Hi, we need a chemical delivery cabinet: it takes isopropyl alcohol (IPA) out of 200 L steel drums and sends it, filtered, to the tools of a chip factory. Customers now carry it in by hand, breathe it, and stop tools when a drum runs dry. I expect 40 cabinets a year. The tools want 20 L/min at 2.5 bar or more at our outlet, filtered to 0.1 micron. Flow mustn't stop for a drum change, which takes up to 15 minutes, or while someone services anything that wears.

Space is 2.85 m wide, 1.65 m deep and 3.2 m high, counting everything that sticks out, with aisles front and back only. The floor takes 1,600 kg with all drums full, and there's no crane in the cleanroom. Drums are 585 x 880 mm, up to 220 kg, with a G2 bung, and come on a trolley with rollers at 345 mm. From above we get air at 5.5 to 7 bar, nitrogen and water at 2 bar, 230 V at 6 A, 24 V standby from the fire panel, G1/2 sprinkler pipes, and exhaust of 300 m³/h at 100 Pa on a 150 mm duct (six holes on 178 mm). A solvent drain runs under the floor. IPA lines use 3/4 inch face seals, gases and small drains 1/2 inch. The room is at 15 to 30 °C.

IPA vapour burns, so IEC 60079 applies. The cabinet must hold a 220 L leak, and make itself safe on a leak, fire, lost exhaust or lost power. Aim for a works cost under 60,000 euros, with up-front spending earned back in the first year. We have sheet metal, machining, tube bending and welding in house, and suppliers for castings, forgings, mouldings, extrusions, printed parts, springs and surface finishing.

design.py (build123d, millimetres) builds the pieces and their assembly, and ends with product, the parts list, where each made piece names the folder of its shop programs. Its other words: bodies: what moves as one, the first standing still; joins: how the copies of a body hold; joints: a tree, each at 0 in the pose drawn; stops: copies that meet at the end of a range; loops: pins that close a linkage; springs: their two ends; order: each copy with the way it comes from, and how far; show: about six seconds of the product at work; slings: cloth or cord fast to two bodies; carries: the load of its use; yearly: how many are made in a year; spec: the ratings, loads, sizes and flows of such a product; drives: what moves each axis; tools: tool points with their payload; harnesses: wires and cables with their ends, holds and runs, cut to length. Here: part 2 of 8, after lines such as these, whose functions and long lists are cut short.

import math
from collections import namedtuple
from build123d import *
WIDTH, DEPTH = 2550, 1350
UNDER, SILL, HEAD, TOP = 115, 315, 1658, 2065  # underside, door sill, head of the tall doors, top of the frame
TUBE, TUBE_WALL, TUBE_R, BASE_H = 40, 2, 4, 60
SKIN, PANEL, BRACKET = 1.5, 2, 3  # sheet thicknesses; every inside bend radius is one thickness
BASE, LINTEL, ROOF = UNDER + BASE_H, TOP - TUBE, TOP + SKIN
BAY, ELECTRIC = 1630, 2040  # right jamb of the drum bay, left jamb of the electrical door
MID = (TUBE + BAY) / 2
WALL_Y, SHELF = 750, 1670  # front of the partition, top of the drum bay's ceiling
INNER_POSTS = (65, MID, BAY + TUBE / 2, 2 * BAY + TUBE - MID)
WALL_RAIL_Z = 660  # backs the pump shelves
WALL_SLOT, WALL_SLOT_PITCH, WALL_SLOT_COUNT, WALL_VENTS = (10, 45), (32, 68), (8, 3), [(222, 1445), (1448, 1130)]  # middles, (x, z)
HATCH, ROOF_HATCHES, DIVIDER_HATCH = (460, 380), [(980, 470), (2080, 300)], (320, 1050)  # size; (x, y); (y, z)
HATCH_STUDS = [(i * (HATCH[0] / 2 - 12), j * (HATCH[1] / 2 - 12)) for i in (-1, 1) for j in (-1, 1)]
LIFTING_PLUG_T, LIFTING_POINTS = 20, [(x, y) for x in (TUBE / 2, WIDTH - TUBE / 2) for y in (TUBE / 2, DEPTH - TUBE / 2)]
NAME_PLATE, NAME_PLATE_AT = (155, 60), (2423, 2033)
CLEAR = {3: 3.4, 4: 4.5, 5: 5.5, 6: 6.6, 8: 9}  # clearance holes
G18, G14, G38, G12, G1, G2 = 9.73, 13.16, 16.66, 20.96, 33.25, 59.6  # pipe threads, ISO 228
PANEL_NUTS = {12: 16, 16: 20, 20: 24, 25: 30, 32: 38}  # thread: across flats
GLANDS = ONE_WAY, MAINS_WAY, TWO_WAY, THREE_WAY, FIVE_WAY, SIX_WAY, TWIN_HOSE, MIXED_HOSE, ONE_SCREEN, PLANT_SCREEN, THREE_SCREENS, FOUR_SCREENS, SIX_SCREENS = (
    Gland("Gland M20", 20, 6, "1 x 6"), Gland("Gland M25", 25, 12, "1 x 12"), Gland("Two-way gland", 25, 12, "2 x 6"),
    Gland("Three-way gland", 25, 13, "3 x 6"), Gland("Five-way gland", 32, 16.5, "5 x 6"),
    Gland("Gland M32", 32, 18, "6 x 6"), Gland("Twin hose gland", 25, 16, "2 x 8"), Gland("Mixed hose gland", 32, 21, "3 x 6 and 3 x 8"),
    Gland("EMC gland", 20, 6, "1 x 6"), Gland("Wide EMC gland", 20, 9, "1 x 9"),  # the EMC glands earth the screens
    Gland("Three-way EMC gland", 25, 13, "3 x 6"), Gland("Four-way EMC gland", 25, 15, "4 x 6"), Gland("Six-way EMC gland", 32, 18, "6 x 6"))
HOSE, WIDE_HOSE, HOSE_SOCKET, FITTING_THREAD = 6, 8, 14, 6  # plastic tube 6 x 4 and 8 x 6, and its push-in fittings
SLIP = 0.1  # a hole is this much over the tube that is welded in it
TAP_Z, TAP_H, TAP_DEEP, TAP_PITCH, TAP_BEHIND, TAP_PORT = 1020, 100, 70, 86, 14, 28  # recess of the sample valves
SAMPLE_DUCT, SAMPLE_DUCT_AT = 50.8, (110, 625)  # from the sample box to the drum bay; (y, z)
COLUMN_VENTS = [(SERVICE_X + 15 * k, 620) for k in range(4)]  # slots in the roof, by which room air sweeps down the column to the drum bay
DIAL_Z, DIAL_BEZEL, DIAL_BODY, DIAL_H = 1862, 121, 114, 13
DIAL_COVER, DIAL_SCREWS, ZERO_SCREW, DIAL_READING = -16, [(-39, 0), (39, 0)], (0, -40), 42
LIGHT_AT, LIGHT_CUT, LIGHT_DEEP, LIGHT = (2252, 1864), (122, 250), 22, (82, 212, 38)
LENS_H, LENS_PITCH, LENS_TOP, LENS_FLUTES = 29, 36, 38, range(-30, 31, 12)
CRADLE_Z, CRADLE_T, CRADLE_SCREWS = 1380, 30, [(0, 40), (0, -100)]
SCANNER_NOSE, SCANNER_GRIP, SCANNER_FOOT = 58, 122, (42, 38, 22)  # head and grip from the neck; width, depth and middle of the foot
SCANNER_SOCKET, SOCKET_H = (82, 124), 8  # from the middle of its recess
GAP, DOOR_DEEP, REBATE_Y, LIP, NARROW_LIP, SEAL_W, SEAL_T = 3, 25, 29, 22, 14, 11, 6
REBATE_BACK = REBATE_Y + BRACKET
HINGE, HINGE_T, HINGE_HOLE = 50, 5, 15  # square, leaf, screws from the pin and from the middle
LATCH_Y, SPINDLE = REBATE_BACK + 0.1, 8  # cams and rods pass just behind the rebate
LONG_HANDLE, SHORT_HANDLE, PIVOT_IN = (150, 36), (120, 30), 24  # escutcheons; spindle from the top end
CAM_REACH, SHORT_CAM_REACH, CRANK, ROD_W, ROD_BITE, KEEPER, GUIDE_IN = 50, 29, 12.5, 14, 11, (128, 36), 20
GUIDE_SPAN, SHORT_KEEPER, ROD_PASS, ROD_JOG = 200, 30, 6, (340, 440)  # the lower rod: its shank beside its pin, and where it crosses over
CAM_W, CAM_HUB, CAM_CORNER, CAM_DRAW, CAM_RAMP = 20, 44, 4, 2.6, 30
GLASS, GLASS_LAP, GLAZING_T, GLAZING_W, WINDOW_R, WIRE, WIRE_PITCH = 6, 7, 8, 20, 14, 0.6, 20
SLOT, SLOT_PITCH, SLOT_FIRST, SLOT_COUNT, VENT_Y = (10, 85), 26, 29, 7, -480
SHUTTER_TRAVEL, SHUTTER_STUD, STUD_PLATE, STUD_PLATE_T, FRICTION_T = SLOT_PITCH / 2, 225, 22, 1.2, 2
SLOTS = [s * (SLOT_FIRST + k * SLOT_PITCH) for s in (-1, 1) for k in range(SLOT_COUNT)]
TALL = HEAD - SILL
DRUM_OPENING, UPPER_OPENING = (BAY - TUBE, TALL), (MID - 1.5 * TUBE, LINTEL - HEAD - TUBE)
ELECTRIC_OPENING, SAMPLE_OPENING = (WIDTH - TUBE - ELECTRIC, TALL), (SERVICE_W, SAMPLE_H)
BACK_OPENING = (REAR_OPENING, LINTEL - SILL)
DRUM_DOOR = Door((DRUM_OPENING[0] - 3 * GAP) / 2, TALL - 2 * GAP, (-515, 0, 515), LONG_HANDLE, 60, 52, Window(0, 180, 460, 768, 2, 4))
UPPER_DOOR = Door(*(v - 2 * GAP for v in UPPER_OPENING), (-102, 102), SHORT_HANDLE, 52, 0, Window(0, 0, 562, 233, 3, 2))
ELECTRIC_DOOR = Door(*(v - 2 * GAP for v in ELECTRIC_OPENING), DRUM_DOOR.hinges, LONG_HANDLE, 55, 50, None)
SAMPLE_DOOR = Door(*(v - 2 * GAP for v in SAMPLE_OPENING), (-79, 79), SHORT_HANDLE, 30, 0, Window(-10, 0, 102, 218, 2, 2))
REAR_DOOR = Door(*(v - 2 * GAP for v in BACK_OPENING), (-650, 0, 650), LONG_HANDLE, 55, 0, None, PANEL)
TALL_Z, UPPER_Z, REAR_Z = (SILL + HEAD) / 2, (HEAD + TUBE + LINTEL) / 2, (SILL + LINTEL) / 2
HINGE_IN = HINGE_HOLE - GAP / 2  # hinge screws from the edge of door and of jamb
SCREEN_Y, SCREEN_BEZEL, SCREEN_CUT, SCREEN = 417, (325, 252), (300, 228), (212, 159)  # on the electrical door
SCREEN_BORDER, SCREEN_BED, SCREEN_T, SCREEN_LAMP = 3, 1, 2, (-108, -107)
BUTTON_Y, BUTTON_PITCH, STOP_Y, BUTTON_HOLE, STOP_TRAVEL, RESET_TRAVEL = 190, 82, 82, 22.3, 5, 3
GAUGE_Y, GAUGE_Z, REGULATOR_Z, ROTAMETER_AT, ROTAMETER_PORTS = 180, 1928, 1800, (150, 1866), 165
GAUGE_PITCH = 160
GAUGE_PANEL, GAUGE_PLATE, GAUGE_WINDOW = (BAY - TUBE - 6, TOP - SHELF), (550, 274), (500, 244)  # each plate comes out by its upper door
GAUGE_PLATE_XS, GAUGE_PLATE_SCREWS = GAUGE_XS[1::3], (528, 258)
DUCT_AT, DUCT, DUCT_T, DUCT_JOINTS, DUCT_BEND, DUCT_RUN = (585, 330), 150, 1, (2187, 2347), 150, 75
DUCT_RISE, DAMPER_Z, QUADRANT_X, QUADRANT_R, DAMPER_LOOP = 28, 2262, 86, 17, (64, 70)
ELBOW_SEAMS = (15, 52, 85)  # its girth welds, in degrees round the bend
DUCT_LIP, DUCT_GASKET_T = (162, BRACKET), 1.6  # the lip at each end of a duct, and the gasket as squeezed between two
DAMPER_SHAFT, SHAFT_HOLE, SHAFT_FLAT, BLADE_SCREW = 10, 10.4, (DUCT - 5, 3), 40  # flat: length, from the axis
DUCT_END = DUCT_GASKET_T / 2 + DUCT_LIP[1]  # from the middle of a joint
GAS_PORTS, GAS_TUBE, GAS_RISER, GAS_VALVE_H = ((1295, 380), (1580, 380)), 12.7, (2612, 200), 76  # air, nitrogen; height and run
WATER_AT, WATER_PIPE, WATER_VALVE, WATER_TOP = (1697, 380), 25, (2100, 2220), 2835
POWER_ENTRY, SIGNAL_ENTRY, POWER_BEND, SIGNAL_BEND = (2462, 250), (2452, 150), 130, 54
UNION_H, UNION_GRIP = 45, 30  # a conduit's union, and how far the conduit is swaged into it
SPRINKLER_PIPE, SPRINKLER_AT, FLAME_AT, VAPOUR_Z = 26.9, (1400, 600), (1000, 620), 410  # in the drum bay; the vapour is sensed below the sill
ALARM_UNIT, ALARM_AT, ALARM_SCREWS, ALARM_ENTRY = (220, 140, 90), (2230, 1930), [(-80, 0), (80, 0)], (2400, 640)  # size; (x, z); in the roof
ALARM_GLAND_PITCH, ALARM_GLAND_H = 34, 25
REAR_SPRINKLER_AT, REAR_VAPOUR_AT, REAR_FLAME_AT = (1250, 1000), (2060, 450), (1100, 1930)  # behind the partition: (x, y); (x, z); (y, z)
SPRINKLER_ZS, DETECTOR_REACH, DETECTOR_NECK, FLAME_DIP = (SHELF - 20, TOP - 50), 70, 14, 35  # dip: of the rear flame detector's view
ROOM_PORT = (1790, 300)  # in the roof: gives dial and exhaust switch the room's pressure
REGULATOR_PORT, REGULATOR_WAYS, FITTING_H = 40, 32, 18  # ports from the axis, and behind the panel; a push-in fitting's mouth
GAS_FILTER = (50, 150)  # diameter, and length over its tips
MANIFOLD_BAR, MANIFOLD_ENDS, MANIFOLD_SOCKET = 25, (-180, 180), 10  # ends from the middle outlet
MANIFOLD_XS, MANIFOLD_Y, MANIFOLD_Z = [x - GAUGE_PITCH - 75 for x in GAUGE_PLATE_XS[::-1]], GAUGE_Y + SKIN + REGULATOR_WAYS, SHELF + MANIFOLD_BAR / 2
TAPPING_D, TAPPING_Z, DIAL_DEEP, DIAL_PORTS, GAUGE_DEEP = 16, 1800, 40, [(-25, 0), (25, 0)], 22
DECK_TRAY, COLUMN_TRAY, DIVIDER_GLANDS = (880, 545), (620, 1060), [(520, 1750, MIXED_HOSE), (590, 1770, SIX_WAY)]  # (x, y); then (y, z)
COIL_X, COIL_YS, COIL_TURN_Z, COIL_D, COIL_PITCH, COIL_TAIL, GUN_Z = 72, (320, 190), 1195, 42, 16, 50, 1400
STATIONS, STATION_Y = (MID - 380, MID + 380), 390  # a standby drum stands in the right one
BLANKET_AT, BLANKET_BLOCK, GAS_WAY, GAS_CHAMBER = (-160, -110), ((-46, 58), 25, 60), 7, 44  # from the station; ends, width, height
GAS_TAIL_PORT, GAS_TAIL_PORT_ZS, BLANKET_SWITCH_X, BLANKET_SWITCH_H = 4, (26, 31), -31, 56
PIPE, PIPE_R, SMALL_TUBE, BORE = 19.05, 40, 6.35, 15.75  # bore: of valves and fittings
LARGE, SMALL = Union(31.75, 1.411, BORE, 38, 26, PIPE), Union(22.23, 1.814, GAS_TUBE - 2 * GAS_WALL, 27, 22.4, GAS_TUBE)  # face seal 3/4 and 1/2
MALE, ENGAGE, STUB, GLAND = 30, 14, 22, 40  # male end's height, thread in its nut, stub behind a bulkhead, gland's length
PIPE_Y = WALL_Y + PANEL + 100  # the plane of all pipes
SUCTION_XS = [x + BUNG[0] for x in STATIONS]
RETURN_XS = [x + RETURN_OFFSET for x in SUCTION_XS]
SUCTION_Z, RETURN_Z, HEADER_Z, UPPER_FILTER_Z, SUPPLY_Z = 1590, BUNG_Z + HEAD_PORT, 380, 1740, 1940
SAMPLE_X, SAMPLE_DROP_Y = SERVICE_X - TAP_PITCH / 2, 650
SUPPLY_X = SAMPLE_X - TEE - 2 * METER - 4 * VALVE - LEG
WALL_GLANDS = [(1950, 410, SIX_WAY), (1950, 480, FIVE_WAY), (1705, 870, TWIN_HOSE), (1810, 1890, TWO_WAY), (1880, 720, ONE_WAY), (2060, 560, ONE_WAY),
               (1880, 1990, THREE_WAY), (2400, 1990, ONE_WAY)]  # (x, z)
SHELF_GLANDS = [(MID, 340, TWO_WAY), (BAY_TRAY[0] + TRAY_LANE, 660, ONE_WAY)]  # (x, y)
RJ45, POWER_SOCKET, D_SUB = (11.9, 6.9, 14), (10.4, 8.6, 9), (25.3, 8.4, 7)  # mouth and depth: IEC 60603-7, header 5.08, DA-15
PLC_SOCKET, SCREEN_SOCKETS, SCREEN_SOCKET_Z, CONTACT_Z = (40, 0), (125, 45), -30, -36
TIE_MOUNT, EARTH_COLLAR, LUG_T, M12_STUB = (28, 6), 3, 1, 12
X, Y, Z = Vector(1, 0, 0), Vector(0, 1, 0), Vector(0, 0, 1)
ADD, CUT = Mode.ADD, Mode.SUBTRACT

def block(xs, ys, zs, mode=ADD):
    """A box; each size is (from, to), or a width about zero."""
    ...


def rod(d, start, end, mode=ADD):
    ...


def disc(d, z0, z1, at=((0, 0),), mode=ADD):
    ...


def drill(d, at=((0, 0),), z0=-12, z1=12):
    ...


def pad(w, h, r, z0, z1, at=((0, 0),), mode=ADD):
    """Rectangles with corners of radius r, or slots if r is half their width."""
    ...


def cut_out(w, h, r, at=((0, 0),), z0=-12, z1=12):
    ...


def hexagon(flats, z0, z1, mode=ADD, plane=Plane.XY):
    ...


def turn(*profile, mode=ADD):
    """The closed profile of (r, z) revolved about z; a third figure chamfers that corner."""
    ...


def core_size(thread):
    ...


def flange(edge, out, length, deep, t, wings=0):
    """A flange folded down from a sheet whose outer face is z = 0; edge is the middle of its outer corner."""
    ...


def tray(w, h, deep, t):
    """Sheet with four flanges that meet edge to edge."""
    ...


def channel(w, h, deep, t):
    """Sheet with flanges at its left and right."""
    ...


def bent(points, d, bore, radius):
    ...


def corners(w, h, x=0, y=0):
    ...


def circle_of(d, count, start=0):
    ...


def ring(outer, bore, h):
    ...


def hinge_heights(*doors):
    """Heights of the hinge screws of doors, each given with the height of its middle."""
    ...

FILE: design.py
def make_light_recess():
    with BuildPart() as part:
        tray(LIGHT_CUT[0] + 2 * SKIN, LIGHT_CUT[1] + 2 * SKIN, LIGHT_DEEP, SKIN)
        drill(CLEAR[4], [(0, s * 0.4 * LIGHT[1]) for s in (-1, 1)])
        drill(12)
    return part.part


def make_name_plate():
    with BuildPart() as part:
        pad(*NAME_PLATE, 2, 0, 2)
    return part.part


def hatch_opening(at):
    cut_out(HATCH[0] - 50, HATCH[1] - 50, 15, [at])
    drill(4, [(at[0] + x, at[1] + y) for x, y in HATCH_STUDS])


def gland_holes(glands):
    for x, y, size in glands:
        drill(size.thread + 0.4, [(x, y)])


def make_roof():
    with BuildPart() as part:
        pad(WIDTH - 2, DEPTH - 2, TUBE_R, 0, SKIN, [(WIDTH / 2, DEPTH / 2)])
        drill(DUCT + SLIP, [DUCT_AT])
        drill(PIPE + 0.35, [(SUPPLY_X, PIPE_Y)])
        drill(GAS_TUBE + 0.3, GAS_PORTS)
        drill(32.4, [WATER_AT, POWER_ENTRY])
        drill(25.4, [SIGNAL_ENTRY])
        drill(SPRINKLER_PIPE + SLIP, [SPRINKLER_AT, REAR_SPRINKLER_AT])
        drill(18, LIFTING_POINTS)
        drill(16.4, [ROOM_PORT])
        gland_holes([(*ALARM_ENTRY, PLANT_SCREEN)])
        cut_out(6, 45, 3, COLUMN_VENTS)
        for at in ROOF_HATCHES:
            hatch_opening(at)
    return part.part


def make_hatch_cover():
    with BuildPart() as part:
        pad(*HATCH, 10, 0, SKIN)
        drill(CLEAR[5], HATCH_STUDS)
    return part.part


def make_shelf():
    with BuildPart() as part:
        block((PANEL, BAY - SKIN), (TUBE, WALL_Y), (-SKIN, 0))
        block((0, DOOR_DEEP + 1), (TUBE, TUBE + 4), 12, CUT)
        cut_out(TUBE + 1, TUBE + 1, 0, [(x, WALL_Y - TUBE / 2) for x in INNER_POSTS[:2]])
        drill(DUCT + SLIP, [DUCT_AT])
        drill(SPRINKLER_PIPE + SLIP, [SPRINKLER_AT])
        drill(20.4, [FLAME_AT, (COIL_X, COIL_YS[0])])
        drill(21, [(x + BLANKET_AT[0], STATION_Y + BLANKET_AT[1]) for x in STATIONS])
        drill(23, [(x + BLANKET_AT[0] + BLANKET_SWITCH_X, STATION_Y + BLANKET_AT[1]) for x in STATIONS])
        gland_holes(SHELF_GLANDS)
    return part.part


def make_divider():
    with BuildPart() as part:
        block((REBATE_BACK, WALL_Y), (SILL, LINTEL), (0, SKIN))
        cut_out(TUBE + 1, TUBE + 1, 0, [(TUBE / 2, HEAD + TUBE / 2), (WALL_Y - TUBE / 2, WALL_RAIL_Z)])
        hatch_opening(DIVIDER_HATCH)
        gland_holes(DIVIDER_GLANDS)
        drill(SAMPLE_DUCT + SLIP, [SAMPLE_DUCT_AT])
    return part.part


def partition(x0, x1):
    """Carries the piping; the slots let the exhaust draw on the process compartment."""
    ports = [(x, SUCTION_Z) for x in SUCTION_XS] + [(x, RETURN_Z) for x in RETURN_XS]
    with BuildPart() as part:
        block((x0, x1), (SILL, TOP - 5), (-PANEL, 0))
        if x0 < BAY:
            drill(PIPE + 0.35, [(x, z) for x, z in ports if x0 < x < x1])
            with BuildSketch():
                with Locations(*[(x, z) for x, z in WALL_VENTS if x0 < x < x1]), GridLocations(*WALL_SLOT_PITCH, *WALL_SLOT_COUNT):
                    SlotOverall(*WALL_SLOT[::-1], rotation=90)
            extrude(amount=-PANEL, mode=CUT)
        else:
            drill(8, [(SAMPLE_X, SUPPLY_Z)])
            drill(CLEAR[6], [(ALARM_AT[0] + x, ALARM_AT[1] + z) for x, z in ALARM_SCREWS])
            gland_holes(WALL_GLANDS)
    return part.part


def make_left_partition():
    return partition(TUBE, MID)


def make_middle_partition():
    return partition(MID, INNER_POSTS[2])


def make_right_partition():
    return partition(INNER_POSTS[2], WIDTH - TUBE)


# ======================================================================== Doors


def rebate(opening, lip=LIP):
    """Carries the door's seal in front, and takes the pull of its latch behind."""
    w, h = opening
    with BuildPart() as part:
        block(w, h, (-BRACKET, 0))
        cut_out(w - 2 * lip, h - 2 * lip, 5)
    return part.part


def door_seal(opening):
    w, h = opening
    with BuildPart() as part:
        block(w - 1, h - 1, (0, SEAL_T))
        cut_out(w - 1 - 2 * SEAL_W, h - 1 - 2 * SEAL_W, 0)
    return part.part


def make_sample_door_seal():
    """It is left out along the top, where the gap round the door lets room air into the box."""
    w, h = SAMPLE_OPENING
    with BuildPart() as part:
        add(door_seal(SAMPLE_OPENING))
        cut_out(w - 1 - 2 * SEAL_W, h, 0, [(0, h / 2)])
    return part.part


def make_drum_rebate():
    return rebate(DRUM_OPENING, NARROW_LIP)


def make_upper_rebate():
    return rebate(UPPER_OPENING)


def make_electrical_rebate():
    return rebate(ELECTRIC_OPENING)


def make_sample_rebate():
    return rebate(SAMPLE_OPENING, NARROW_LIP)


def make_rear_rebate():
    return rebate(BACK_OPENING)


def handle_at(door, side):
    """The middle of the handle on a door hinged at its left (-1) or right (1)."""
    return -side * (door.w / 2 - door.handle_in), door.handle_y


def handle_screws(handle, x=0, y=0):
    return [(x, y + s * (handle[0] / 2 - 7)) for s in (-1, 1)]


def door_leaf(door, side):
    tray(door.w, door.h, DOOR_DEEP, door.t)
    if door is not REAR_DOOR:
        drill(CLEAR[5], [(side * (door.w / 2 - HINGE_IN), y) for y in hinge_heights((door, 0))])
    cut_out(22.6, door.handle[0] - 23.4, 11.3, [handle_at(door, side)])
    drill(CLEAR[4], handle_screws(door.handle, *handle_at(door, side)))
    if door.window:
        cut_out(door.window.w, door.window.h, WINDOW_R, [door.window[:2]])


def drum_door(side):
    with BuildPart() as part:
        door_leaf(DRUM_DOOR, side)
        cut_out(*SLOT, SLOT[0] / 2, [(x, VENT_Y) for x in SLOTS])
        cut_out(SHUTTER_TRAVEL + 7, 7, 3.5, [(0, VENT_Y)])
    return part.part


def make_left_drum_door():
    return drum_door(-1)


def make_right_drum_door():
    return drum_door(1)


def make_upper_door():
    """Serves on the right when turned half round."""
    with BuildPart() as part:
        door_leaf(UPPER_DOOR, -1)
    return part.part


def make_electrical_door():
    with BuildPart() as part:
        door_leaf(ELECTRIC_DOOR, 1)
        cut_out(*SCREEN_CUT, 2, [(0, SCREEN_Y)])
        drill(CLEAR[4], corners(SCREEN_CUT[0] + 12, SCREEN_CUT[1] - 40, 0, SCREEN_Y))
        drill(BUTTON_HOLE, [(k * BUTTON_PITCH, BUTTON_Y) for k in (-1, 0, 1)] + [(0, STOP_Y)])
    return part.part


def make_sample_door():
    with BuildPart() as part:
        door_leaf(SAMPLE_DOOR, -1)
    return part.part


def make_rear_door():
    with BuildPart() as part:
        door_leaf(REAR_DOOR, -1)
        cut_out(*SLOT, SLOT[0] / 2, [(x, TALL_Z + VENT_Y - REAR_Z) for x in SLOTS])
    return part.part


def hinge_leaf(side, knuckles):
    """The pin lies along y, one leaf's thickness above the face."""
    pad(HINGE / 2 - 5.5, HINGE, 4, 0, HINGE_T, [(side * (HINGE / 4 + 2.75), 0)])
    for ys in knuckles:
        block((0, side * 10), ys, (0.5, HINGE_T))
        rod(9.6, (0, ys[0], HINGE_T), (0, ys[1], HINGE_T))
    with Locations(*[(side * HINGE_HOLE, s * HINGE_HOLE, HINGE_T) for s in (-1, 1)]):
        CounterSinkHole(CLEAR[5] / 2, 5.6, HINGE_T + 1, 90)


def make_hinge_frame_leaf():
    with BuildPart() as part:
        hinge_leaf(-1, [(-HINGE / 2, -9), (9, HINGE / 2)])
        rod(5, (0, -9, HINGE_T), (0, 9, HINGE_T))
    return part.part


def make_hinge_door_leaf():
    with BuildPart() as part:
        hinge_leaf(1, [(-8.95, 8.95)])
        rod(5.08, (0, -9, HINGE_T), (0, 9, HINGE_T), CUT)
    return part.part


def make_hinge_nut_plate():
    """Backs the door's skin, and takes both screws of a hinge"""
    with BuildPart() as part:
        pad(14, HINGE, 3, -HINGE_T, 0)
        drill(5, [(0, s * HINGE_HOLE) for s in (-1, 1)])
    return part.part


def handle_housing(handle):
    """Escutcheon, its pot behind the door, and the release button at its foot."""
    length, w = handle
    with BuildPart() as part:
        pad(w, length, w / 2, 0, 6)
        chamfer(part.edges().group_by(Axis.Z)[-1], 2.5)
        pad(22, length - 24, 11, -20, 0)
        disc(16, 6, 10, [(0, w / 2 + 1 - length / 2)])
        drill(14.08, [(0, length / 2 - PIVOT_IN)], -20, 6)
        drill(4, handle_screws(handle), 0, 5.2)
    return part.part


def handle_lever(handle):
    """Lever and spindle; the lever turns without first lifting out of its escutcheon"""
    length, w = handle
    reach = length - PIVOT_IN - w / 2 - 11
    with BuildPart() as part:
        pad(w - 14, reach + 12, w / 2, 6.1, 15, [(0, 6 - reach / 2)])
        fillet(part.edges().group_by(Axis.Z)[-1], 3)
        disc(14, -LATCH_Y, 6.1)
        block(SPINDLE, SPINDLE, (-LATCH_Y - BRACKET + 0.2, -LATCH_Y))
        drill(5, z0=-LATCH_Y - BRACKET, z1=-LATCH_Y + 9)
    return part.part


def cam_outline(reach, hub=CAM_W):
    h, shoulder = CAM_W / 2, [(CRANK, hub / 2)] if hub > CAM_W else []
    half = [(-hub / 2, hub / 2), *shoulder, (reach - CAM_CORNER, h), (reach, h - CAM_CORNER)]
    return [(x, -y) for x, y in half] + half[::-1]


def cam(reach, hub=CAM_W):
    """The ramp round its edge draws the door onto its seal."""
    with BuildPart() as part:
        with BuildSketch(Plane.XY.offset(-CAM_DRAW)) as outline:
            Polygon(*cam_outline(reach, hub), align=None)
        extrude(outline.sketch, CAM_DRAW - BRACKET)
        extrude(outline.sketch, CAM_DRAW, taper=90 - CAM_RAMP)
        cut_out(SPINDLE + 0.15, SPINDLE + 0.15, 0)
    return part.part


def make_latch_cam():
    """Its wide hub carries the tongue's moment past the square hole. On the electrical door it is also the crank of two rods."""
    with BuildPart() as part:
        add(cam(CAM_REACH, CAM_HUB))
        drill(5, [(-CRANK, CRANK), (CRANK, -CRANK)])
    return part.part


def make_short_latch_cam():
    return cam(SHORT_CAM_REACH)


def make_latch_crank():
    throw = CRANK * math.sqrt(2)
    with BuildPart() as part:
        pad(2 * throw + 18, 18, 9, -BRACKET, 0)
        with BuildSketch():
            Rectangle(SPINDLE + 0.15, SPINDLE + 0.15, rotation=45)
        extrude(amount=-BRACKET, mode=CUT)
        drill(5, [(-throw, 0), (throw, 0)])
    return part.part


def make_crank_pin():
    with BuildPart() as part:
        turn((0, -3), (2.5, -3), (2.5, 0), (3, 0), (3, 4), (5, 4), (5, 8), (0, 8))
        hexagon(3, 5.5, 8, CUT)
    return part.part


PIVOT_Y = DRUM_DOOR.handle_y + LONG_HANDLE[0] / 2 - PIVOT_IN
ROD_Y = LATCH_Y + BRACKET + 0.1  # front of the rods, behind the crank


def rod_length(way):
    return TALL / 2 - way * PIVOT_Y - CRANK - KEEPER[1] + ROD_BITE


def latch_rod(*way):
    """The crank's pin runs in the cross slot; the tip shoots behind a keeper on the rebate."""
    with BuildPart() as part:
        with BuildSketch() as shank:
            Polygon(*[(x + s * ROD_W / 2, y) for s in (1, -1) for x, y in way[::s]], align=None)
            fillet(shank.vertices().group_by(Axis.Y)[-1], 4)
        extrude(amount=-BRACKET)
        pad(20, 16, 3, -BRACKET, 0, [(3, 0)])
        cut_out(12.2, 6.2, 3.1, [(2.7, 0)])
    return part.part


def make_upper_latch_rod():
    return latch_rod((0, 0), (0, rod_length(1)))


def make_lower_latch_rod():
    """It passes the electrical door's switch, then crosses over into line with the upper rod."""
    return latch_rod((ROD_PASS, 0), (ROD_PASS, ROD_JOG[0]), (-2 * CRANK, ROD_JOG[1]), (-2 * CRANK, rod_length(-1)))


def make_rod_guide():
    """A channel close to the rod's tip; the rod runs through a slot in each flange."""
    with BuildPart() as part:
        channel(GUIDE_SPAN, 28, ROD_Y + 8, PANEL)
        block(2 * GUIDE_SPAN, ROD_W + 0.3, (SKIN - ROD_Y + 0.15, SKIN - ROD_Y - BRACKET - 0.15), CUT)
    return part.part


def keeper(w):
    """The rods' tips ride up its ramp, and draw the doors onto their seal."""
    h, run = KEEPER[1], CAM_DRAW / math.tan(math.radians(CAM_RAMP))
    with BuildPart() as part:
        with BuildSketch(Plane.YZ):
            Polygon((-h / 2, 0), (-h / 2, -BRACKET), (h / 2, -BRACKET), (h / 2, -CAM_DRAW), (h / 2 - run, 0), align=None)
        extrude(amount=w / 2, both=True)
    return part.part


def make_rod_keeper():
    return keeper(KEEPER[0])


def make_short_rod_keeper():
    return keeper(SHORT_KEEPER)


def glazing_screws(window):
    w, h = window.w + 2 * GLAZING_W - 12, window.h + 2 * GLAZING_W - 12
    return [(w * (i / (window.across - 1) - 0.5), h * (j / (window.up - 1) - 0.5)) for i in range(window.across) for j in range(window.up)]


def pane(window):
    """Its mesh is sunk in its back"""
    with BuildPart() as part:
        block(window.w + 2 * GLASS_LAP, window.h + 2 * GLASS_LAP, GLASS)
        block(window.w + GLASS_LAP + 2 * WIRE, window.h + GLASS_LAP + 2 * WIRE, (-GLASS / 2, WIRE - GLASS / 2), CUT)
    return part.part


def pane_wires(window):
    """The diamond mesh rolled into the pane."""
    w, h = window.w + GLASS_LAP, window.h + GLASS_LAP
    nx, ny = (2 * round(v / WIRE_PITCH / math.sqrt(2)) for v in (w, h))  # half diagonals across and up
    reach, cells = 1 - WIRE / WIRE_PITCH, []
    for i in range(nx + 1):
        for j in range(1 - i % 2, ny + 1, 2):
            tips = [(i + a * reach, j + b * reach) for a, b in ((1, 0), (0, -1), (-1, 0), (0, 1))]
            cells.append(Wire.make_polygon([(w * (u / nx - 0.5), h * (v / ny - 0.5), -GLASS / 2) for u, v in tips if 0 <= u <= nx and 0 <= v <= ny]))
    mesh = Face(Wire.make_rect(w + 2 * WIRE, h + 2 * WIRE, Plane.XY.offset(-GLASS / 2)), cells)
    return Solid.extrude(mesh, Z * WIRE)


def pane_channel(window):
    with BuildPart() as part:
        block(window.w + 2 * GLASS_LAP + 4, window.h + 2 * GLASS_LAP + 4, GLAZING_T + 0.4)
        cut_out(window.w, window.h, WINDOW_R)
        block(window.w + 2 * GLASS_LAP, window.h + 2 * GLASS_LAP, GLASS, CUT)
    return part.part


def glazing_bar_holes(window):
    span, count = 2 * max(glazing_screws(window)[-1]), max(window.across, window.up)
    return [(span * (k / (count - 1) - 0.5), 0) for k in range(count)]


def glazing_bar(window):
    """Welded along a long side of the window; the retainer is screwed down to it."""
    holes = glazing_bar_holes(window)
    with BuildPart() as part:
        block(2 * holes[-1][0] + 12, 10, (-GLAZING_T, 0))
        drill(4, holes)
    return part.part


def make_drum_glazing_bar():
    return glazing_bar(DRUM_DOOR.window)


def make_upper_glazing_bar():
    return glazing_bar(UPPER_DOOR.window)


def make_sample_glazing_bar():
    return glazing_bar(SAMPLE_DOOR.window)


def retainer(window):
    with BuildPart() as part:
        pad(window.w + 2 * GLAZING_W, window.h + 2 * GLAZING_W, 5, -SKIN, 0)
        cut_out(window.w, window.h, WINDOW_R)
        drill(CLEAR[4], glazing_screws(window))
    return part.part


def make_drum_pane_retainer():
    return retainer(DRUM_DOOR.window)


def make_upper_pane_retainer():
    return retainer(UPPER_DOOR.window)


def make_sample_pane_retainer():
    return retainer(SAMPLE_DOOR.window)


def make_vent_shutter():
    """Its slots meet the door's when it is slid to the right."""
    with BuildPart() as part:
        pad(2 * SHUTTER_STUD + 60, SLOT[1] + 30, 5, -SKIN, 0)
        cut_out(*SLOT, SLOT[0] / 2, [(x - SHUTTER_TRAVEL / 2, 0) for x in SLOTS])
        cut_out(SHUTTER_TRAVEL + STUD_PLATE + 0.2, STUD_PLATE + 0.2, STUD_PLATE, [(s * SHUTTER_STUD, 0) for s in (-1, 1)])
        drill(4.1)
    return part.part


def make_shutter_knob():
    with BuildPart() as part:
        turn((0, -SKIN), (2, -SKIN), (2, 0), (3, 0), (3, 3), (6, 3), (6, 11), (5, 12), (0, 12))
    return part.part


# ======================================================================== Instruments and controls on the front


def dial_case(bezel, body, deep, high, ports=((0, 0),), bore=HOSE, reading=0):
    """With its spindle and pointer."""
    with BuildPart() as part:
        turn((0, -deep), (body / 2, -deep), (body / 2, 0), (bezel / 2, 0), (bezel / 2, high, 2), (0.41 * bezel, high), (0.41 * bezel, 1),
             (1.5, 1), (1.5, 3), (0.05 * bezel, 3), (0.05 * bezel, 4.5), (0, 4.5))
        with Locations(Rot(0, 0, reading)):
            block(1.4, (0, 0.34 * bezel), (3.7, 4.5))
        disc(10, -deep - FITTING_H, -deep, ports)
        drill(bore, ports, -deep - FITTING_H, -deep - 2)
    return part.part


def dial_face(bezel, sweep_angle, ticks):
    with BuildPart() as part:
        disc(0.82 * bezel, 1, 3)
        drill(3)
        with PolarLocations(0.33 * bezel, ticks, 90 - sweep_angle / 2, sweep_angle, endpoint=True):
            with Locations((0, 0, 3)):
                Box(0.08 * bezel, 0.8, 0.8, mode=CUT)
    return part.part


def make_exhaust_dial_face():
    """Two screws hold the scale; a cover under it hides the movement."""
    with BuildPart() as part:
        disc(0.82 * DIAL_BEZEL, 3, 7)
        block(DIAL_BEZEL, (DIAL_COVER, DIAL_BEZEL), 20, CUT)
        add(dial_face(DIAL_BEZEL, 100, 26))
        disc(5, 3, 4.5, DIAL_SCREWS)
        cut_out(0.8, 5, 0, DIAL_SCREWS, 3.7)
    return part.part


def make_exhaust_dial_glass():
    """With the zero screw."""
    with BuildPart() as part:
        disc(0.82 * DIAL_BEZEL, DIAL_H - 2.5, DIAL_H - 1)
        disc(14, DIAL_H - 1, DIAL_H, [ZERO_SCREW])
        disc(7, DIAL_H, DIAL_H + 1.5, [ZERO_SCREW])
        cut_out(7, 1, 0, [ZERO_SCREW], DIAL_H + 0.5, DIAL_H + 2)
    return part.part


def light_section(y0, y1, mode=ADD):
    with BuildSketch(Plane.XZ.offset(-y1)) as outline:
        Ellipse(LIGHT[0] / 2, LIGHT[2])
        with Locations((0, 6)):
            Rectangle(LIGHT[0], LIGHT[2], align=(Align.CENTER, Align.MIN), mode=Mode.INTERSECT)
    extrude(outline.sketch, y1 - y0, mode=mode)


def make_signal_light():
    w, h, _ = LIGHT
    with BuildPart() as part:
        light_section(-h / 2, h / 2)
        pad(w + 6, h + 8, 14, 0, 6)
        for k in range(3):
            light_section(LENS_TOP - k * LENS_PITCH - LENS_H / 2, LENS_TOP - k * LENS_PITCH + LENS_H / 2, CUT)
        drill(4, [(0, s * 0.4 * h) for s in (-1, 1)], 0, 8)
    return part.part


def make_light_lens():
    with BuildPart() as part:
        light_section(-LENS_H / 2, LENS_H / 2)
        for x in LENS_FLUTES:
            z = LIGHT[2] * math.sqrt(1 - (2 * x / LIGHT[0]) ** 2) + 1.2
            rod(4, (x, -LENS_H, z), (x, LENS_H, z), CUT)
    return part.part


def make_touch_panel():
    with BuildPart() as part:
        pad(*SCREEN_BEZEL, 5, 0, 7)
        chamfer(part.edges().group_by(Axis.Z)[-1], 1.5)
        pad(SCREEN_CUT[0] - 1, SCREEN_CUT[1] - 1, 3, -50, 0)
        cut_out(SCREEN[0] + 13, SCREEN[1] + 13, 0, z0=4)
        disc(4, 7, 7.6, [SCREEN_LAMP])
        cut_out(*(v + 2 * SCREEN_BORDER for v in SCREEN), 0, z0=SCREEN_BED)
        drill(4, corners(SCREEN_CUT[0] + 12, SCREEN_CUT[1] - 40), 0, 5.5)
        for x, (w, h, deep) in zip(SCREEN_SOCKETS, (RJ45, POWER_SOCKET)):
            with Locations((x, (1 - SCREEN_CUT[1]) / 2, SCREEN_SOCKET_Z)):
                Box(w, 2 * deep, h, mode=CUT)
    return part.part


def make_touch_screen():
    with BuildPart() as part:
        block(*SCREEN, (2 * SCREEN_BED, 2 * SCREEN_BED + SCREEN_T))
    return part.part


def make_touch_screen_gasket():
    with BuildPart() as part:
        block(*(v + 2 * SCREEN_BORDER for v in SCREEN), (SCREEN_BED, 2 * SCREEN_BED + SCREEN_T))
        cut_out(*SCREEN, 0, z0=2 * SCREEN_BED)
        cut_out(*(v - 2 * SCREEN_BORDER for v in SCREEN), 0)
    return part.part


def control_body(high, socket):
    """Collar, barrel and terminals of a control for a 22.3 hole."""
    with BuildPart() as part:
        turn((0, -45), (10, -45), (10, -14), (11, -14), (11, 0), (15, 0), (15, high - 1.5), (13.5, high), (0, high))
        drill(23, z0=high - socket, z1=high)
    return part.part

def control_cap(high):
    with BuildPart() as part:
        disc(22.9, 0, high)
        fillet(part.edges().sort_by(Axis.Z)[-1], 2)
    return part.part


def make_buzzer():
    with BuildPart() as part:
        add(control_body(12, 1))
        drill(2, [(0, 0), *circle_of(12, 6)], 7, 12)
    return part.part


def make_stop_button_head():
    with BuildPart() as part:
        turn((0, 0), (11.45, 0), (11.45, 12), (20, 14), (20, 21), (16, 25), (0, 27))
    return part.part


def make_stop_button_guard():
    with BuildPart() as part:
        turn((BUTTON_HOLE / 2, 0), (43, 0), (43, 4), (37, 6), (35, 38), (32, 38), (32, 2), (BUTTON_HOLE / 2, 2))
        pad(12, 16, 6, 0, 8, [(0, 45)])
        drill(4, [(0, 48)])
    return part.part


def make_scanner_cradle():
    """Charging base on the wall; the scanner's foot stands in its cup."""
    w, d, y = SCANNER_FOOT
    with BuildPart() as part:
        with BuildSketch() as outline:
            Polygon((-52, 74), (-33, -140), (33, -140), (52, 74), align=None)
            fillet(outline.vertices().group_by(Axis.Y)[-1], 42)
            fillet(outline.vertices().group_by(Axis.Y)[0], 28)
        extrude(amount=CRADLE_T)
        fillet(part.edges().group_by(Axis.Z)[-1], 8)
        cup = Plane((0, -SCANNER_GRIP, CRADLE_T + SCANNER_NOSE - y), X, Y)
        with BuildSketch(cup.offset(-12)):
            with Locations((0, 10)):
                RectangleRounded(w + 10, d + 30, 18)
        extrude(amount=24)
        with BuildSketch(cup):
            RectangleRounded(w + 1, d + 5, 14)
        extrude(amount=12, mode=CUT)
        cut_out(36, 6, 3, [(0, 62)], CRADLE_T - 1, CRADLE_T)  # the window of its charging lamp
        drill(4, CRADLE_SCREWS, 0, 8)
    return part.part


def make_barcode_scanner():
    """Hand scanner, nose toward +y."""
    head = [(-22, 28, 24, 18), (-15, 54, 46, 20), (2, 72, 62, 22), (28, 76, 66, 24), (SCANNER_NOSE, 68, 54, 26)]  # y, width, height, middle
    grip = [(10, 44, 46, 12), (-25, 36, 40, 10), (-65, 38, 40, 14), (-100, 41, 38, 21), (-SCANNER_GRIP, *SCANNER_FOOT)]  # z, width, depth, middle
    with BuildPart() as part:
        for y, w, h, z in head:
            with BuildSketch(Plane.XZ.offset(-y)):
                with Locations((0, z)):
                    RectangleRounded(w, h, 0.36 * h)
        loft()
        for z, w, d, y in grip:
            with BuildSketch(Plane.XY.offset(z)):
                with Locations((0, y)):
                    RectangleRounded(w, d, 0.42 * min(w, d))
        loft()
        block(16, (20, 36), (-32, -6))
        rod(14, (0, -23, 18), (0, -20, 18))  # its good-read lamp
    return part.part


def make_scanner_socket():
    with BuildPart() as part:
        disc(12, -12, 0)
        hexagon(16, 0, 4)
        disc(10, 4, SOCKET_H)
    return part.part


def gland(size):
    thread, bore = size.thread, size.bore
    flats = PANEL_NUTS[thread]
    with BuildPart() as part:
        disc(thread, -10, 0)
        hexagon(flats, 0, 4)
        turn((0, 4), (flats / 2 - 1, 4), (flats / 2 - 1, 0.6 * flats), (bore / 2 + 2, 0.8 * flats), (0, 0.8 * flats))
        drill(bore, z1=flats)
    return part.part


def sample_valve(*ports):
    """Angle valve behind a panel at z = 0, with two 1/4 tube fittings."""
    centre = Vector(0, 0, -TAP_BEHIND)
    with BuildPart() as part:
        block(24, 24, (-2 * TAP_BEHIND, 0))
        disc(16, 0, 14)
        for way in ports:
            hexagon(14, 10, TAP_PORT, plane=Plane(centre, z_dir=way))
            rod(4.5, centre, centre + way * TAP_PORT, CUT)
            rod(SMALL_TUBE, centre + way * (TAP_PORT - 10), centre + way * TAP_PORT, CUT)
        drill(10.06, z0=-TAP_BEHIND - 6, z1=14)
    return part.part


def make_sample_cock():
    return sample_valve(-Z, X)


def make_sample_cock_lever():
    with BuildPart() as part:
        disc(10, -TAP_BEHIND - 6, 18)
        disc(24, 18, 32)
        with BuildSketch(Plane.XY.offset(22)):
            with Locations(Rot(0, 0, 35) * Pos(8, 0)):
                SlotOverall(58, 13)
        extrude(amount=12)
        drill(4.5, z0=-TAP_BEHIND - 6, z1=2.5 - TAP_BEHIND)
        rod(4.4, (0, 0, -TAP_BEHIND), (0, -6, -TAP_BEHIND), CUT)
    return part.part


def make_sample_throttle():
    return sample_valve(-X, -Y)


def make_sample_throttle_knob():
    with BuildPart() as part:
        disc(35, 18, 36)
        fillet(part.edges().sort_by(Axis.Z)[-1], 5)
        disc(10, -TAP_BEHIND - 6, 18)
        block((-2, 6), (-2, 6), (-TAP_BEHIND - 2, 2 - TAP_BEHIND), CUT)
    return part.part


def make_valve_tag():
    """Lock-out tag: its tie goes round the valve's neck and over the lip of the recess."""
    lip, out = -TAP_H / 2 + 8, TAP_DEEP - 4
    with BuildPart() as part:
        disc(20, 0, 2.5)
        bent([(0, -9, 1.2), (0, -22, 1.2), (0, lip, out + 0.5)], 2, 0, 4)
        pad(30, 96, 3, out, out + 1, [(0, lip - 44)])
        pad(44, 34, 3, out, out + 1, [(0, lip - 68)])
        drill(16)
    return part.part


# ======================================================================== Pneumatic panel, exhaust and roof ports


def make_gauge_panel():
    """Welded between shelf and roof. With a gauge plate unscrewed, its window lets both arms into the pneumatic deck."""
    (w, h), (x, z) = GAUGE_PANEL, ROTAMETER_AT
    with BuildPart() as part:
        pad(w, h, BRACKET, -BRACKET, 0, [(MID, SHELF + h / 2)])
        for middle in GAUGE_PLATE_XS:
            cut_out(*GAUGE_WINDOW, 15, [(middle, UPPER_Z)])
            drill(4, corners(*GAUGE_PLATE_SCREWS, middle, UPPER_Z))
        drill(16.5, [(x, z + s * ROTAMETER_PORTS / 2) for s in (-1, 1)])
    return part.part


def make_gauge_plate():
    """Carries three regulators and their gauges; their tubes let it be drawn forward to the door."""
    with BuildPart() as part:
        pad(*GAUGE_PLATE, 5, -SKIN, 0)
        for d, z in ((52.5, GAUGE_Z), (36.5, REGULATOR_Z)):
            drill(d, [(k * GAUGE_PITCH, z - UPPER_Z) for k in (-1, 0, 1)])
        drill(CLEAR[4], corners(*GAUGE_PLATE_SCREWS))
    return part.part


def regulator(tube):
    middle = -Z * REGULATOR_WAYS
    with BuildPart() as part:
        pad(50, 50, 6, -48, 0)
        disc(36, 0, 14)
        drill(10.06, z0=-10, z1=14)
        for way, d in ((X, tube), (-X, tube), (Y, HOSE)):  # outlet, inlet and gauge ports
            mouth = middle + way * REGULATOR_PORT
            rod(d + 6, middle + way * 20, mouth)
            rod(d, mouth - way * HOSE_SOCKET, mouth, CUT)
            rod(d - 2, middle, mouth, CUT)
    return part.part


def make_gas_filter():
    """A face seal 1/2 male at each end lets it be changed; its sintered element is left out"""
    d, length = GAS_FILTER
    body = length / 2 - MALE
    with BuildPart() as part:
        turn((0, 0), (d / 2, 0), (d / 2, body, 8), (0, body))
        male_end(SMALL, body)
        drill(SMALL.bore, z1=length)
        mirror(about=Plane.XY)
    return part.part


GAS_FILTER_Z = ROOF - STUB - GLAND - GAS_FILTER[1] / 2


def header_bend(port, manifold_x, *turns):
    """From the filter down to the shelf, and along it into the manifold."""
    level = [port, *turns, (turns[-1][0], MANIFOLD_Y), (manifold_x + MANIFOLD_ENDS[1] - MANIFOLD_SOCKET, MANIFOLD_Y)]
    fall = GAS_FILTER_Z - GAS_FILTER[1] / 2 - GLAND - MANIFOLD_Z
    return [(0, 0, fall), *[(x - port[0], y - port[1], 0) for x, y in level]], GAS_TUBE, SMALL.bore, PIPE_R


MANIFOLD_OUTLETS = [(k * GAUGE_PITCH, 0) for k in (-1, 0, 1)]
AIR_HEADER_BEND = header_bend(GAS_PORTS[0], MANIFOLD_XS[0], (1420, GAS_PORTS[0][1]))
NITROGEN_HEADER_BEND = header_bend(GAS_PORTS[1], MANIFOLD_XS[1], (GAS_PORTS[1][0], 490), (760, 490))


def manifold_bar(ends, ports):
    """Drilled through, with a G1/8 port for each tube. Its pipe is welded into the right end, and a plug shuts the left."""
    (left, right), top = ends, MANIFOLD_BAR / 2
    with BuildPart() as part:
        block(ends, MANIFOLD_BAR, MANIFOLD_BAR)
        rod(core_size(G14), (left, 0, 0), (right, 0, 0), CUT)
        rod(G14, (left, 0, 0), (left + MANIFOLD_SOCKET, 0, 0), CUT)
        rod(GAS_TUBE + SLIP, (right, 0, 0), (right - MANIFOLD_SOCKET, 0, 0), CUT)
        drill(G18, ports, 0, top)
    return part.part


def make_gas_manifold():
    return manifold_bar(MANIFOLD_ENDS, MANIFOLD_OUTLETS)


def make_air_header():
    with BuildPart() as part:
        bent(*AIR_HEADER_BEND)
    return part.part


def make_nitrogen_header():
    with BuildPart() as part:
        bent(*NITROGEN_HEADER_BEND)
    return part.part


def make_regulator_knob():
    with BuildPart() as part:
        turn((0, -10), (5, -10), (5, 14.2), (17, 14.2), (16, 52), (13, 55), (0, 55))
        drill(4, circle_of(35, 10), 24, 55)
    return part.part


def make_rotameter():
    ports = [(0, s * ROTAMETER_PORTS / 2) for s in (-1, 1)]
    with BuildPart() as part:
        block(36, ROTAMETER_PORTS + 48, (0, 32))
        disc(16, -18, 0, ports)
        rod(10, (0, -ROTAMETER_PORTS / 2 - 5, 18), (0, ROTAMETER_PORTS / 2 + 5, 18), CUT)
        drill(6, ports, -18, 18)
        cut_out(12, 0.8, 0, [(0, 12 * k) for k in range(-5, 6)], 31.6, 32)
    return part.part


def make_duct_collar():
    with BuildPart() as part:
        disc(DUCT, SHELF - 10 - TAPPING_Z, DUCT_JOINTS[0] - DUCT_END - TAPPING_Z)
        drill(DUCT - 2 * DUCT_T, z0=-TOP, z1=TOP)
        rod(TAPPING_D + 0.2, (0, 0, 0), (DUCT, 0, 0), CUT)
    return part.part


def make_duct_lip():
    return ring(DUCT_LIP[0], DUCT - 2 * DUCT_T, DUCT_LIP[1])


def make_duct_gasket():
    with BuildPart() as part:
        disc(DUCT_LIP[0], -1, 1)
        drill(DUCT)
    return part.part


def make_tapping_boss():
    """Takes the duct's suction to the dial."""
    return ring(TAPPING_D, G18, 10)


def make_damper_spool():
    with BuildPart() as part:
        disc(DUCT, DUCT_JOINTS[0] + DUCT_END - DAMPER_Z, DUCT_JOINTS[1] - DUCT_END - DAMPER_Z)
        drill(DUCT - 2 * DUCT_T, z0=-DUCT, z1=DUCT)
        rod(SHAFT_HOLE, (-DUCT, 0, 0), (DUCT, 0, 0), CUT)
    return part.part


def make_damper_shaft():
    """Along z; the blade is screwed to its flat."""
    length, flat = SHAFT_FLAT
    with BuildPart() as part:
        disc(DAMPER_SHAFT, -DUCT / 2 - 6, QUADRANT_X + BRACKET + 0.1)
        block(12, (flat, 6), length, CUT)
        for s in (-1, 1):
            rod(4, (0, -6, s * BLADE_SCREW), (0, 6, s * BLADE_SCREW), CUT)
    return part.part


def make_damper_blade():
    with BuildPart() as part:
        disc(DUCT - 6, 0, SKIN)
        drill(CLEAR[4], [(-BLADE_SCREW, 0), (BLADE_SCREW, 0)])
    return part.part


def make_damper_quadrant():
    """A channel welded astride the spool; the lever's clamp screw runs in its arc."""
    w = 2 * QUADRANT_R + 22
    with BuildPart() as part:
        channel(w, w, QUADRANT_X - math.sqrt((DUCT / 2) ** 2 - (w / 2 - PANEL) ** 2), PANEL)
        drill(SHAFT_HOLE)
        with BuildSketch():
            with BuildLine():
                arc = CenterArc((0, 0), QUADRANT_R, -90, 90)
            SlotArc(arc, 6.2)
        extrude(amount=-PANEL, mode=CUT)
    return part.part


def make_damper_lever():
    with BuildPart() as part:
        pad(18, DAMPER_LOOP[0] + 16, 9, 0, BRACKET)
        drill(10.1)
        drill(CLEAR[6], [(0, -QUADRANT_R)])
        drill(6.1, [(0, s * DAMPER_LOOP[0] / 2) for s in (-1, 1)])
    return part.part


DAMPER_HANDLE_BEND = ([(0, s * DAMPER_LOOP[0] / 2, k * DAMPER_LOOP[1]) for s, k in ((-1, 0), (-1, 1), (1, 1), (1, 0))], 6, 0, 25)


def make_damper_handle():
    with BuildPart() as part:
        bent(*DAMPER_HANDLE_BEND)
    return part.part


def make_wing_nut():
    with BuildPart() as part:
        turn((0, 0), (6, 0), (5, 7.8), (0, 7.8))
        with BuildSketch(Plane.XZ):
            Polygon((-5, 2.8), (5, 2.8), (15, 12), (12, 15.6), (4, 7.8), (-4, 7.8), (-12, 15.6), (-15, 12), align=None)
        extrude(amount=1.2, both=True)
        drill(6)
    return part.part


def make_duct_band():
    """One of two hinged halves, which close over the lips of two ducts and draw them onto the gasket."""
    r, lip = DUCT / 2, DUCT_LIP[0] / 2
    with BuildPart() as part:
        turn((r + 2, -9), (lip + 2, -5), (lip + 2, 5), (r + 2, 9))
        block((-r - 32, -lip), 16, 14)
        block((lip, r + 16), 20, 14)
        drill(DUCT_LIP[0], z0=-DUCT_END, z1=DUCT_END)
        split(bisect_by=Plane.XZ)
    return part.part


def make_duct_band_knob():
    with BuildPart() as part:
        disc(10, 0, 22)
        disc(34, 22, 34)
        drill(9, circle_of(38, 6), 22, 34)
    return part.part


def make_duct_elbow():
    high, out = DUCT_RISE + DUCT_BEND, DUCT_BEND + DUCT_RUN
    with BuildPart() as part:
        bent([(0, 0, DUCT_END), (0, 0, high), (0, out, high)], DUCT, DUCT - 2 * DUCT_T, DUCT_BEND)
        disc(DUCT_LIP[0], DUCT_GASKET_T / 2, DUCT_END)
        for angle in ELBOW_SEAMS:
            with Locations(Pos(0, DUCT_BEND, DUCT_RISE) * Rot(-angle, 0, 0) * Pos(0, -DUCT_BEND)):
                add(ring(DUCT + 1.6, DUCT - DUCT_T, 3))
        drill(DUCT - 2 * DUCT_T, z1=DUCT_END)
        with BuildSketch(Plane((0, out, high), z_dir=-Y)):  # duct flange 150: six holes on 178
            Circle(100)
            Circle(DUCT / 2 - DUCT_T / 2, mode=CUT)
            with PolarLocations(89, 6):
                Circle(CLEAR[8] / 2, mode=CUT)
        extrude(amount=5)
    return part.part


def male_end(union, base=0, high=MALE):
    """Hexagon, thread, nose and bead of a male face seal."""
    tip = base + high
    hexagon(union.flats, base, tip - 19)
    disc(union.thread, tip - 19, tip - 4.8)
    disc(union.thread - 2.83, tip - 4.8, tip - 0.4)
    disc(union.bore + 5.3, tip - 0.4, tip)
    drill(union.bore + 3.3, z0=tip - 0.4, z1=tip)


def bulkhead(union, tube):
    with BuildPart() as part:
        male_end(union)
        disc(tube, -STUB, 0)
        drill(union.bore, z0=-STUB, z1=MALE)
    return part.part


def make_gas_valve():
    """Plug valve; its nut takes a face seal 1/2 male at z = 0, its top a 12.7 tube."""
    middle = GAS_VALVE_H / 2
    with BuildPart() as part:
        hexagon(SMALL.flats, -ENGAGE, 9)
        disc(17, 9, GAS_VALVE_H)
        block(26, 26, (middle - 16, middle + 16))
        hexagon(22, GAS_VALVE_H - 16, GAS_VALVE_H)
        drill(SMALL.thread, z0=-ENGAGE, z1=0)
        drill(9, z0=0, z1=GAS_VALVE_H)
        drill(GAS_TUBE, z0=GAS_VALVE_H - 15, z1=GAS_VALVE_H)
        rod(18.06, (0, -13, middle), (0, 9, middle), CUT)
    return part.part


def valve_plug(d, bore, deep, neck, handle):
    """The turning part of a quarter-turn valve, stem along z, passage and handle along y. handle: width, length, height, offset."""
    w, length, high, offset = handle
    with BuildPart() as part:
        pad(w, length, w / 3, neck, neck + high, [(0, offset)])
        disc(d, -deep, neck)
        rod(bore, (0, -d, 0), (0, d, 0), CUT)
    return part.part


GAS_RISE = GAS_RISER[0] - ROOF - MALE - GAS_VALVE_H + 15
GAS_RISER_BEND = ([(0, 0, 0), (0, 0, GAS_RISE), (0, GAS_RISER[1], GAS_RISE)], GAS_TUBE, SMALL.bore, PIPE_R)


def make_gas_riser():
    with BuildPart() as part:
        bent(*GAS_RISER_BEND)
    return part.part


def make_water_valve():
    """True-union valve on a tank connector; z = 0 is the roof."""
    low, high = (z - ROOF for z in WATER_VALVE)
    with BuildPart() as part:
        disc(32, -22, low)
        hexagon(46, 0, 10)
        disc(42, low, high)
        for z in (low, high - 30):
            disc(54, z, z + 30)
            drill(6, circle_of(57, 10), z, z + 30)
        rod(34, (0, 0, (low + high) / 2), (0, -27, (low + high) / 2))
        drill(18, z0=-22, z1=high)
        drill(WATER_PIPE + 0.1, z0=high - 19, z1=high)
        rod(28.06, (0, -27, (low + high) / 2), (0, 13, (low + high) / 2), CUT)
    return part.part


def make_water_riser():
    return ring(WATER_PIPE, WATER_PIPE - 4, WATER_TOP - 14 - WATER_VALVE[1] + 19)


def make_water_reducer():
    """Screws on the tank connector, whose end is z = 0."""
    with BuildPart() as part:
        hexagon(41, -12, 6)
        disc(16, 6, 6 + FITTING_H)
        drill(32, z0=-12, z1=0)
        drill(WIDE_HOSE - 2)
        drill(WIDE_HOSE, z0=6 + FITTING_H - HOSE_SOCKET, z1=6 + FITTING_H)
    return part.part


def make_water_elbow():
    with BuildPart() as part:
        bent([(0, 0, -33), (0, 0, 0), (0, 33, 0)], 33, 20, 17)
        drill(WATER_PIPE + 0.1, z0=-33, z1=-14)
        rod(WATER_PIPE + 0.1, (0, 14, 0), (0, 33, 0), CUT)
    return part.part


POWER_WAY = [(0, 0, UNION_H - UNION_GRIP), (0, 0, 156), (-248, 0, 212), (-290, 0, 385), (-143, 0, 592), (-143, 0, 685)]  # corners, from the roof entry
SIGNAL_WAY = [(0, 0, UNION_H - UNION_GRIP), (0, 0, 142), (-116, -14, 142), (-116, -28, 28), (-4, -38, 28), (-4, -38, 235)]


def conduit(way, d, radius):
    with BuildPart() as part:
        bent(way, d, d - 10, radius)
    return part.part


def conduit_union(nose, d, cable=0):
    """nose: the thread that goes through the roof, which is a barrier gland potted round the cable, or the socket that takes the building's conduit."""
    with BuildPart() as part:
        disc(nose, -14, 0)
        hexagon(d + 8, 0, 10)
        disc(d + 4, 10, UNION_H)
        hexagon(d + 10, 16, 32)
        drill(cable or d - 10, z0=-14, z1=UNION_H)
        drill(d, z0=UNION_H - UNION_GRIP, z1=UNION_H)
    return part.part


def sprinkler_drop(foot):
    """Tapped G1/2 at both ends."""
    length = ROOF + 30 - foot
    with BuildPart() as part:
        disc(SPRINKLER_PIPE, 0, length)
        drill(SPRINKLER_PIPE - 8, z0=0, z1=length)
        drill(G12, z0=0, z1=16)
        drill(G12, z0=length - 16, z1=length)
    return part.part


def make_sprinkler_drop():
    return sprinkler_drop(SPRINKLER_ZS[0])


def make_short_sprinkler_drop():
    return sprinkler_drop(SPRINKLER_ZS[1])


def make_sprinkler_collar():
    """Spreads the pipe fitter's torque over the thin roof."""
    return ring(70, SPRINKLER_PIPE + SLIP, 4)


def make_sprinkler():
    with BuildPart() as part:
        disc(G12, 0, 13)
        hexagon(24, -8, 0)
        for s in (-1, 1):
            rod(4, (s * 9, 0, -6), (s * 9, 0, -39))
        disc(4, -39, -8)
        disc(30, -40, -38)
        drill(11, z0=-4, z1=13)
    return part.part


def detector(d, length):
    """Hangs from its M20 neck, by which its cable enters."""
    with BuildPart() as part:
        turn((0, DETECTOR_NECK), (10, DETECTOR_NECK), (10, 0), (d / 2, 0), (d / 2, -0.7 * length), (d / 3, -0.75 * length), (d / 3, -length), (0, -length))
    return part.part


def make_aimed_flame_detector():
    """The same head on a ball joint, locked to look along -y and down."""
    with BuildPart() as part:
        add(detector(40, 24))
        disc(20, -50, 0)
        with Locations(Pos(0, 0, -50) * Rot(FLAME_DIP - 90, 0, 0)):
            Sphere(18)
            with Locations((0, 0, -24)):
                add(detector(80, 95))
    return part.part


ALARM_GLANDS = [Vector((k - 2.5) * ALARM_GLAND_PITCH, -ALARM_UNIT[1] / 2 - ALARM_GLAND_H, ALARM_UNIT[2] / 2) for k in range(6)]


def make_fire_and_gas_unit():
    """A flameproof case with a screwed lid and six glands. The fuses, relays and terminals inside aren't drawn"""
    w, h, deep = ALARM_UNIT
    with BuildPart() as part:
        pad(w, h, 12, 0, deep - 15)
        disc(h - 10, deep - 15, deep)
        for mouth in ALARM_GLANDS:
            hexagon(24, 0, ALARM_GLAND_H, plane=Plane(mouth, x_dir=X, z_dir=Y))
        drill(6, ALARM_SCREWS, 0, 14)
    return part.part


def make_detector_bracket():
    with BuildPart() as part:
        block(60, (-DETECTOR_REACH - 30, -2 * BRACKET), (-BRACKET, 0))
        flange((0, 0), Y, 60, 50, BRACKET)
        drill(20.4, [(0, -DETECTOR_REACH)])
    return part.part


def make_sensor_tab():
    with BuildPart() as part:
        block(36, (-68, -2 * BRACKET), (-BRACKET, 0))
        flange((0, 0), Y, 36, 30, BRACKET)
        drill(18.4, [(0, -50)])
    return part.part


def barrel_sensor(face, plug):
    """M18 x 1 barrel with its lock nut, from its sensing face to its M12 plug, IEC 61076-2-101."""
    with BuildPart() as part:
        disc(18, face, plug - math.copysign(M12_STUB, plug))
        disc(12, 0, plug)
        hexagon(24, 0, 4)
    return part.part
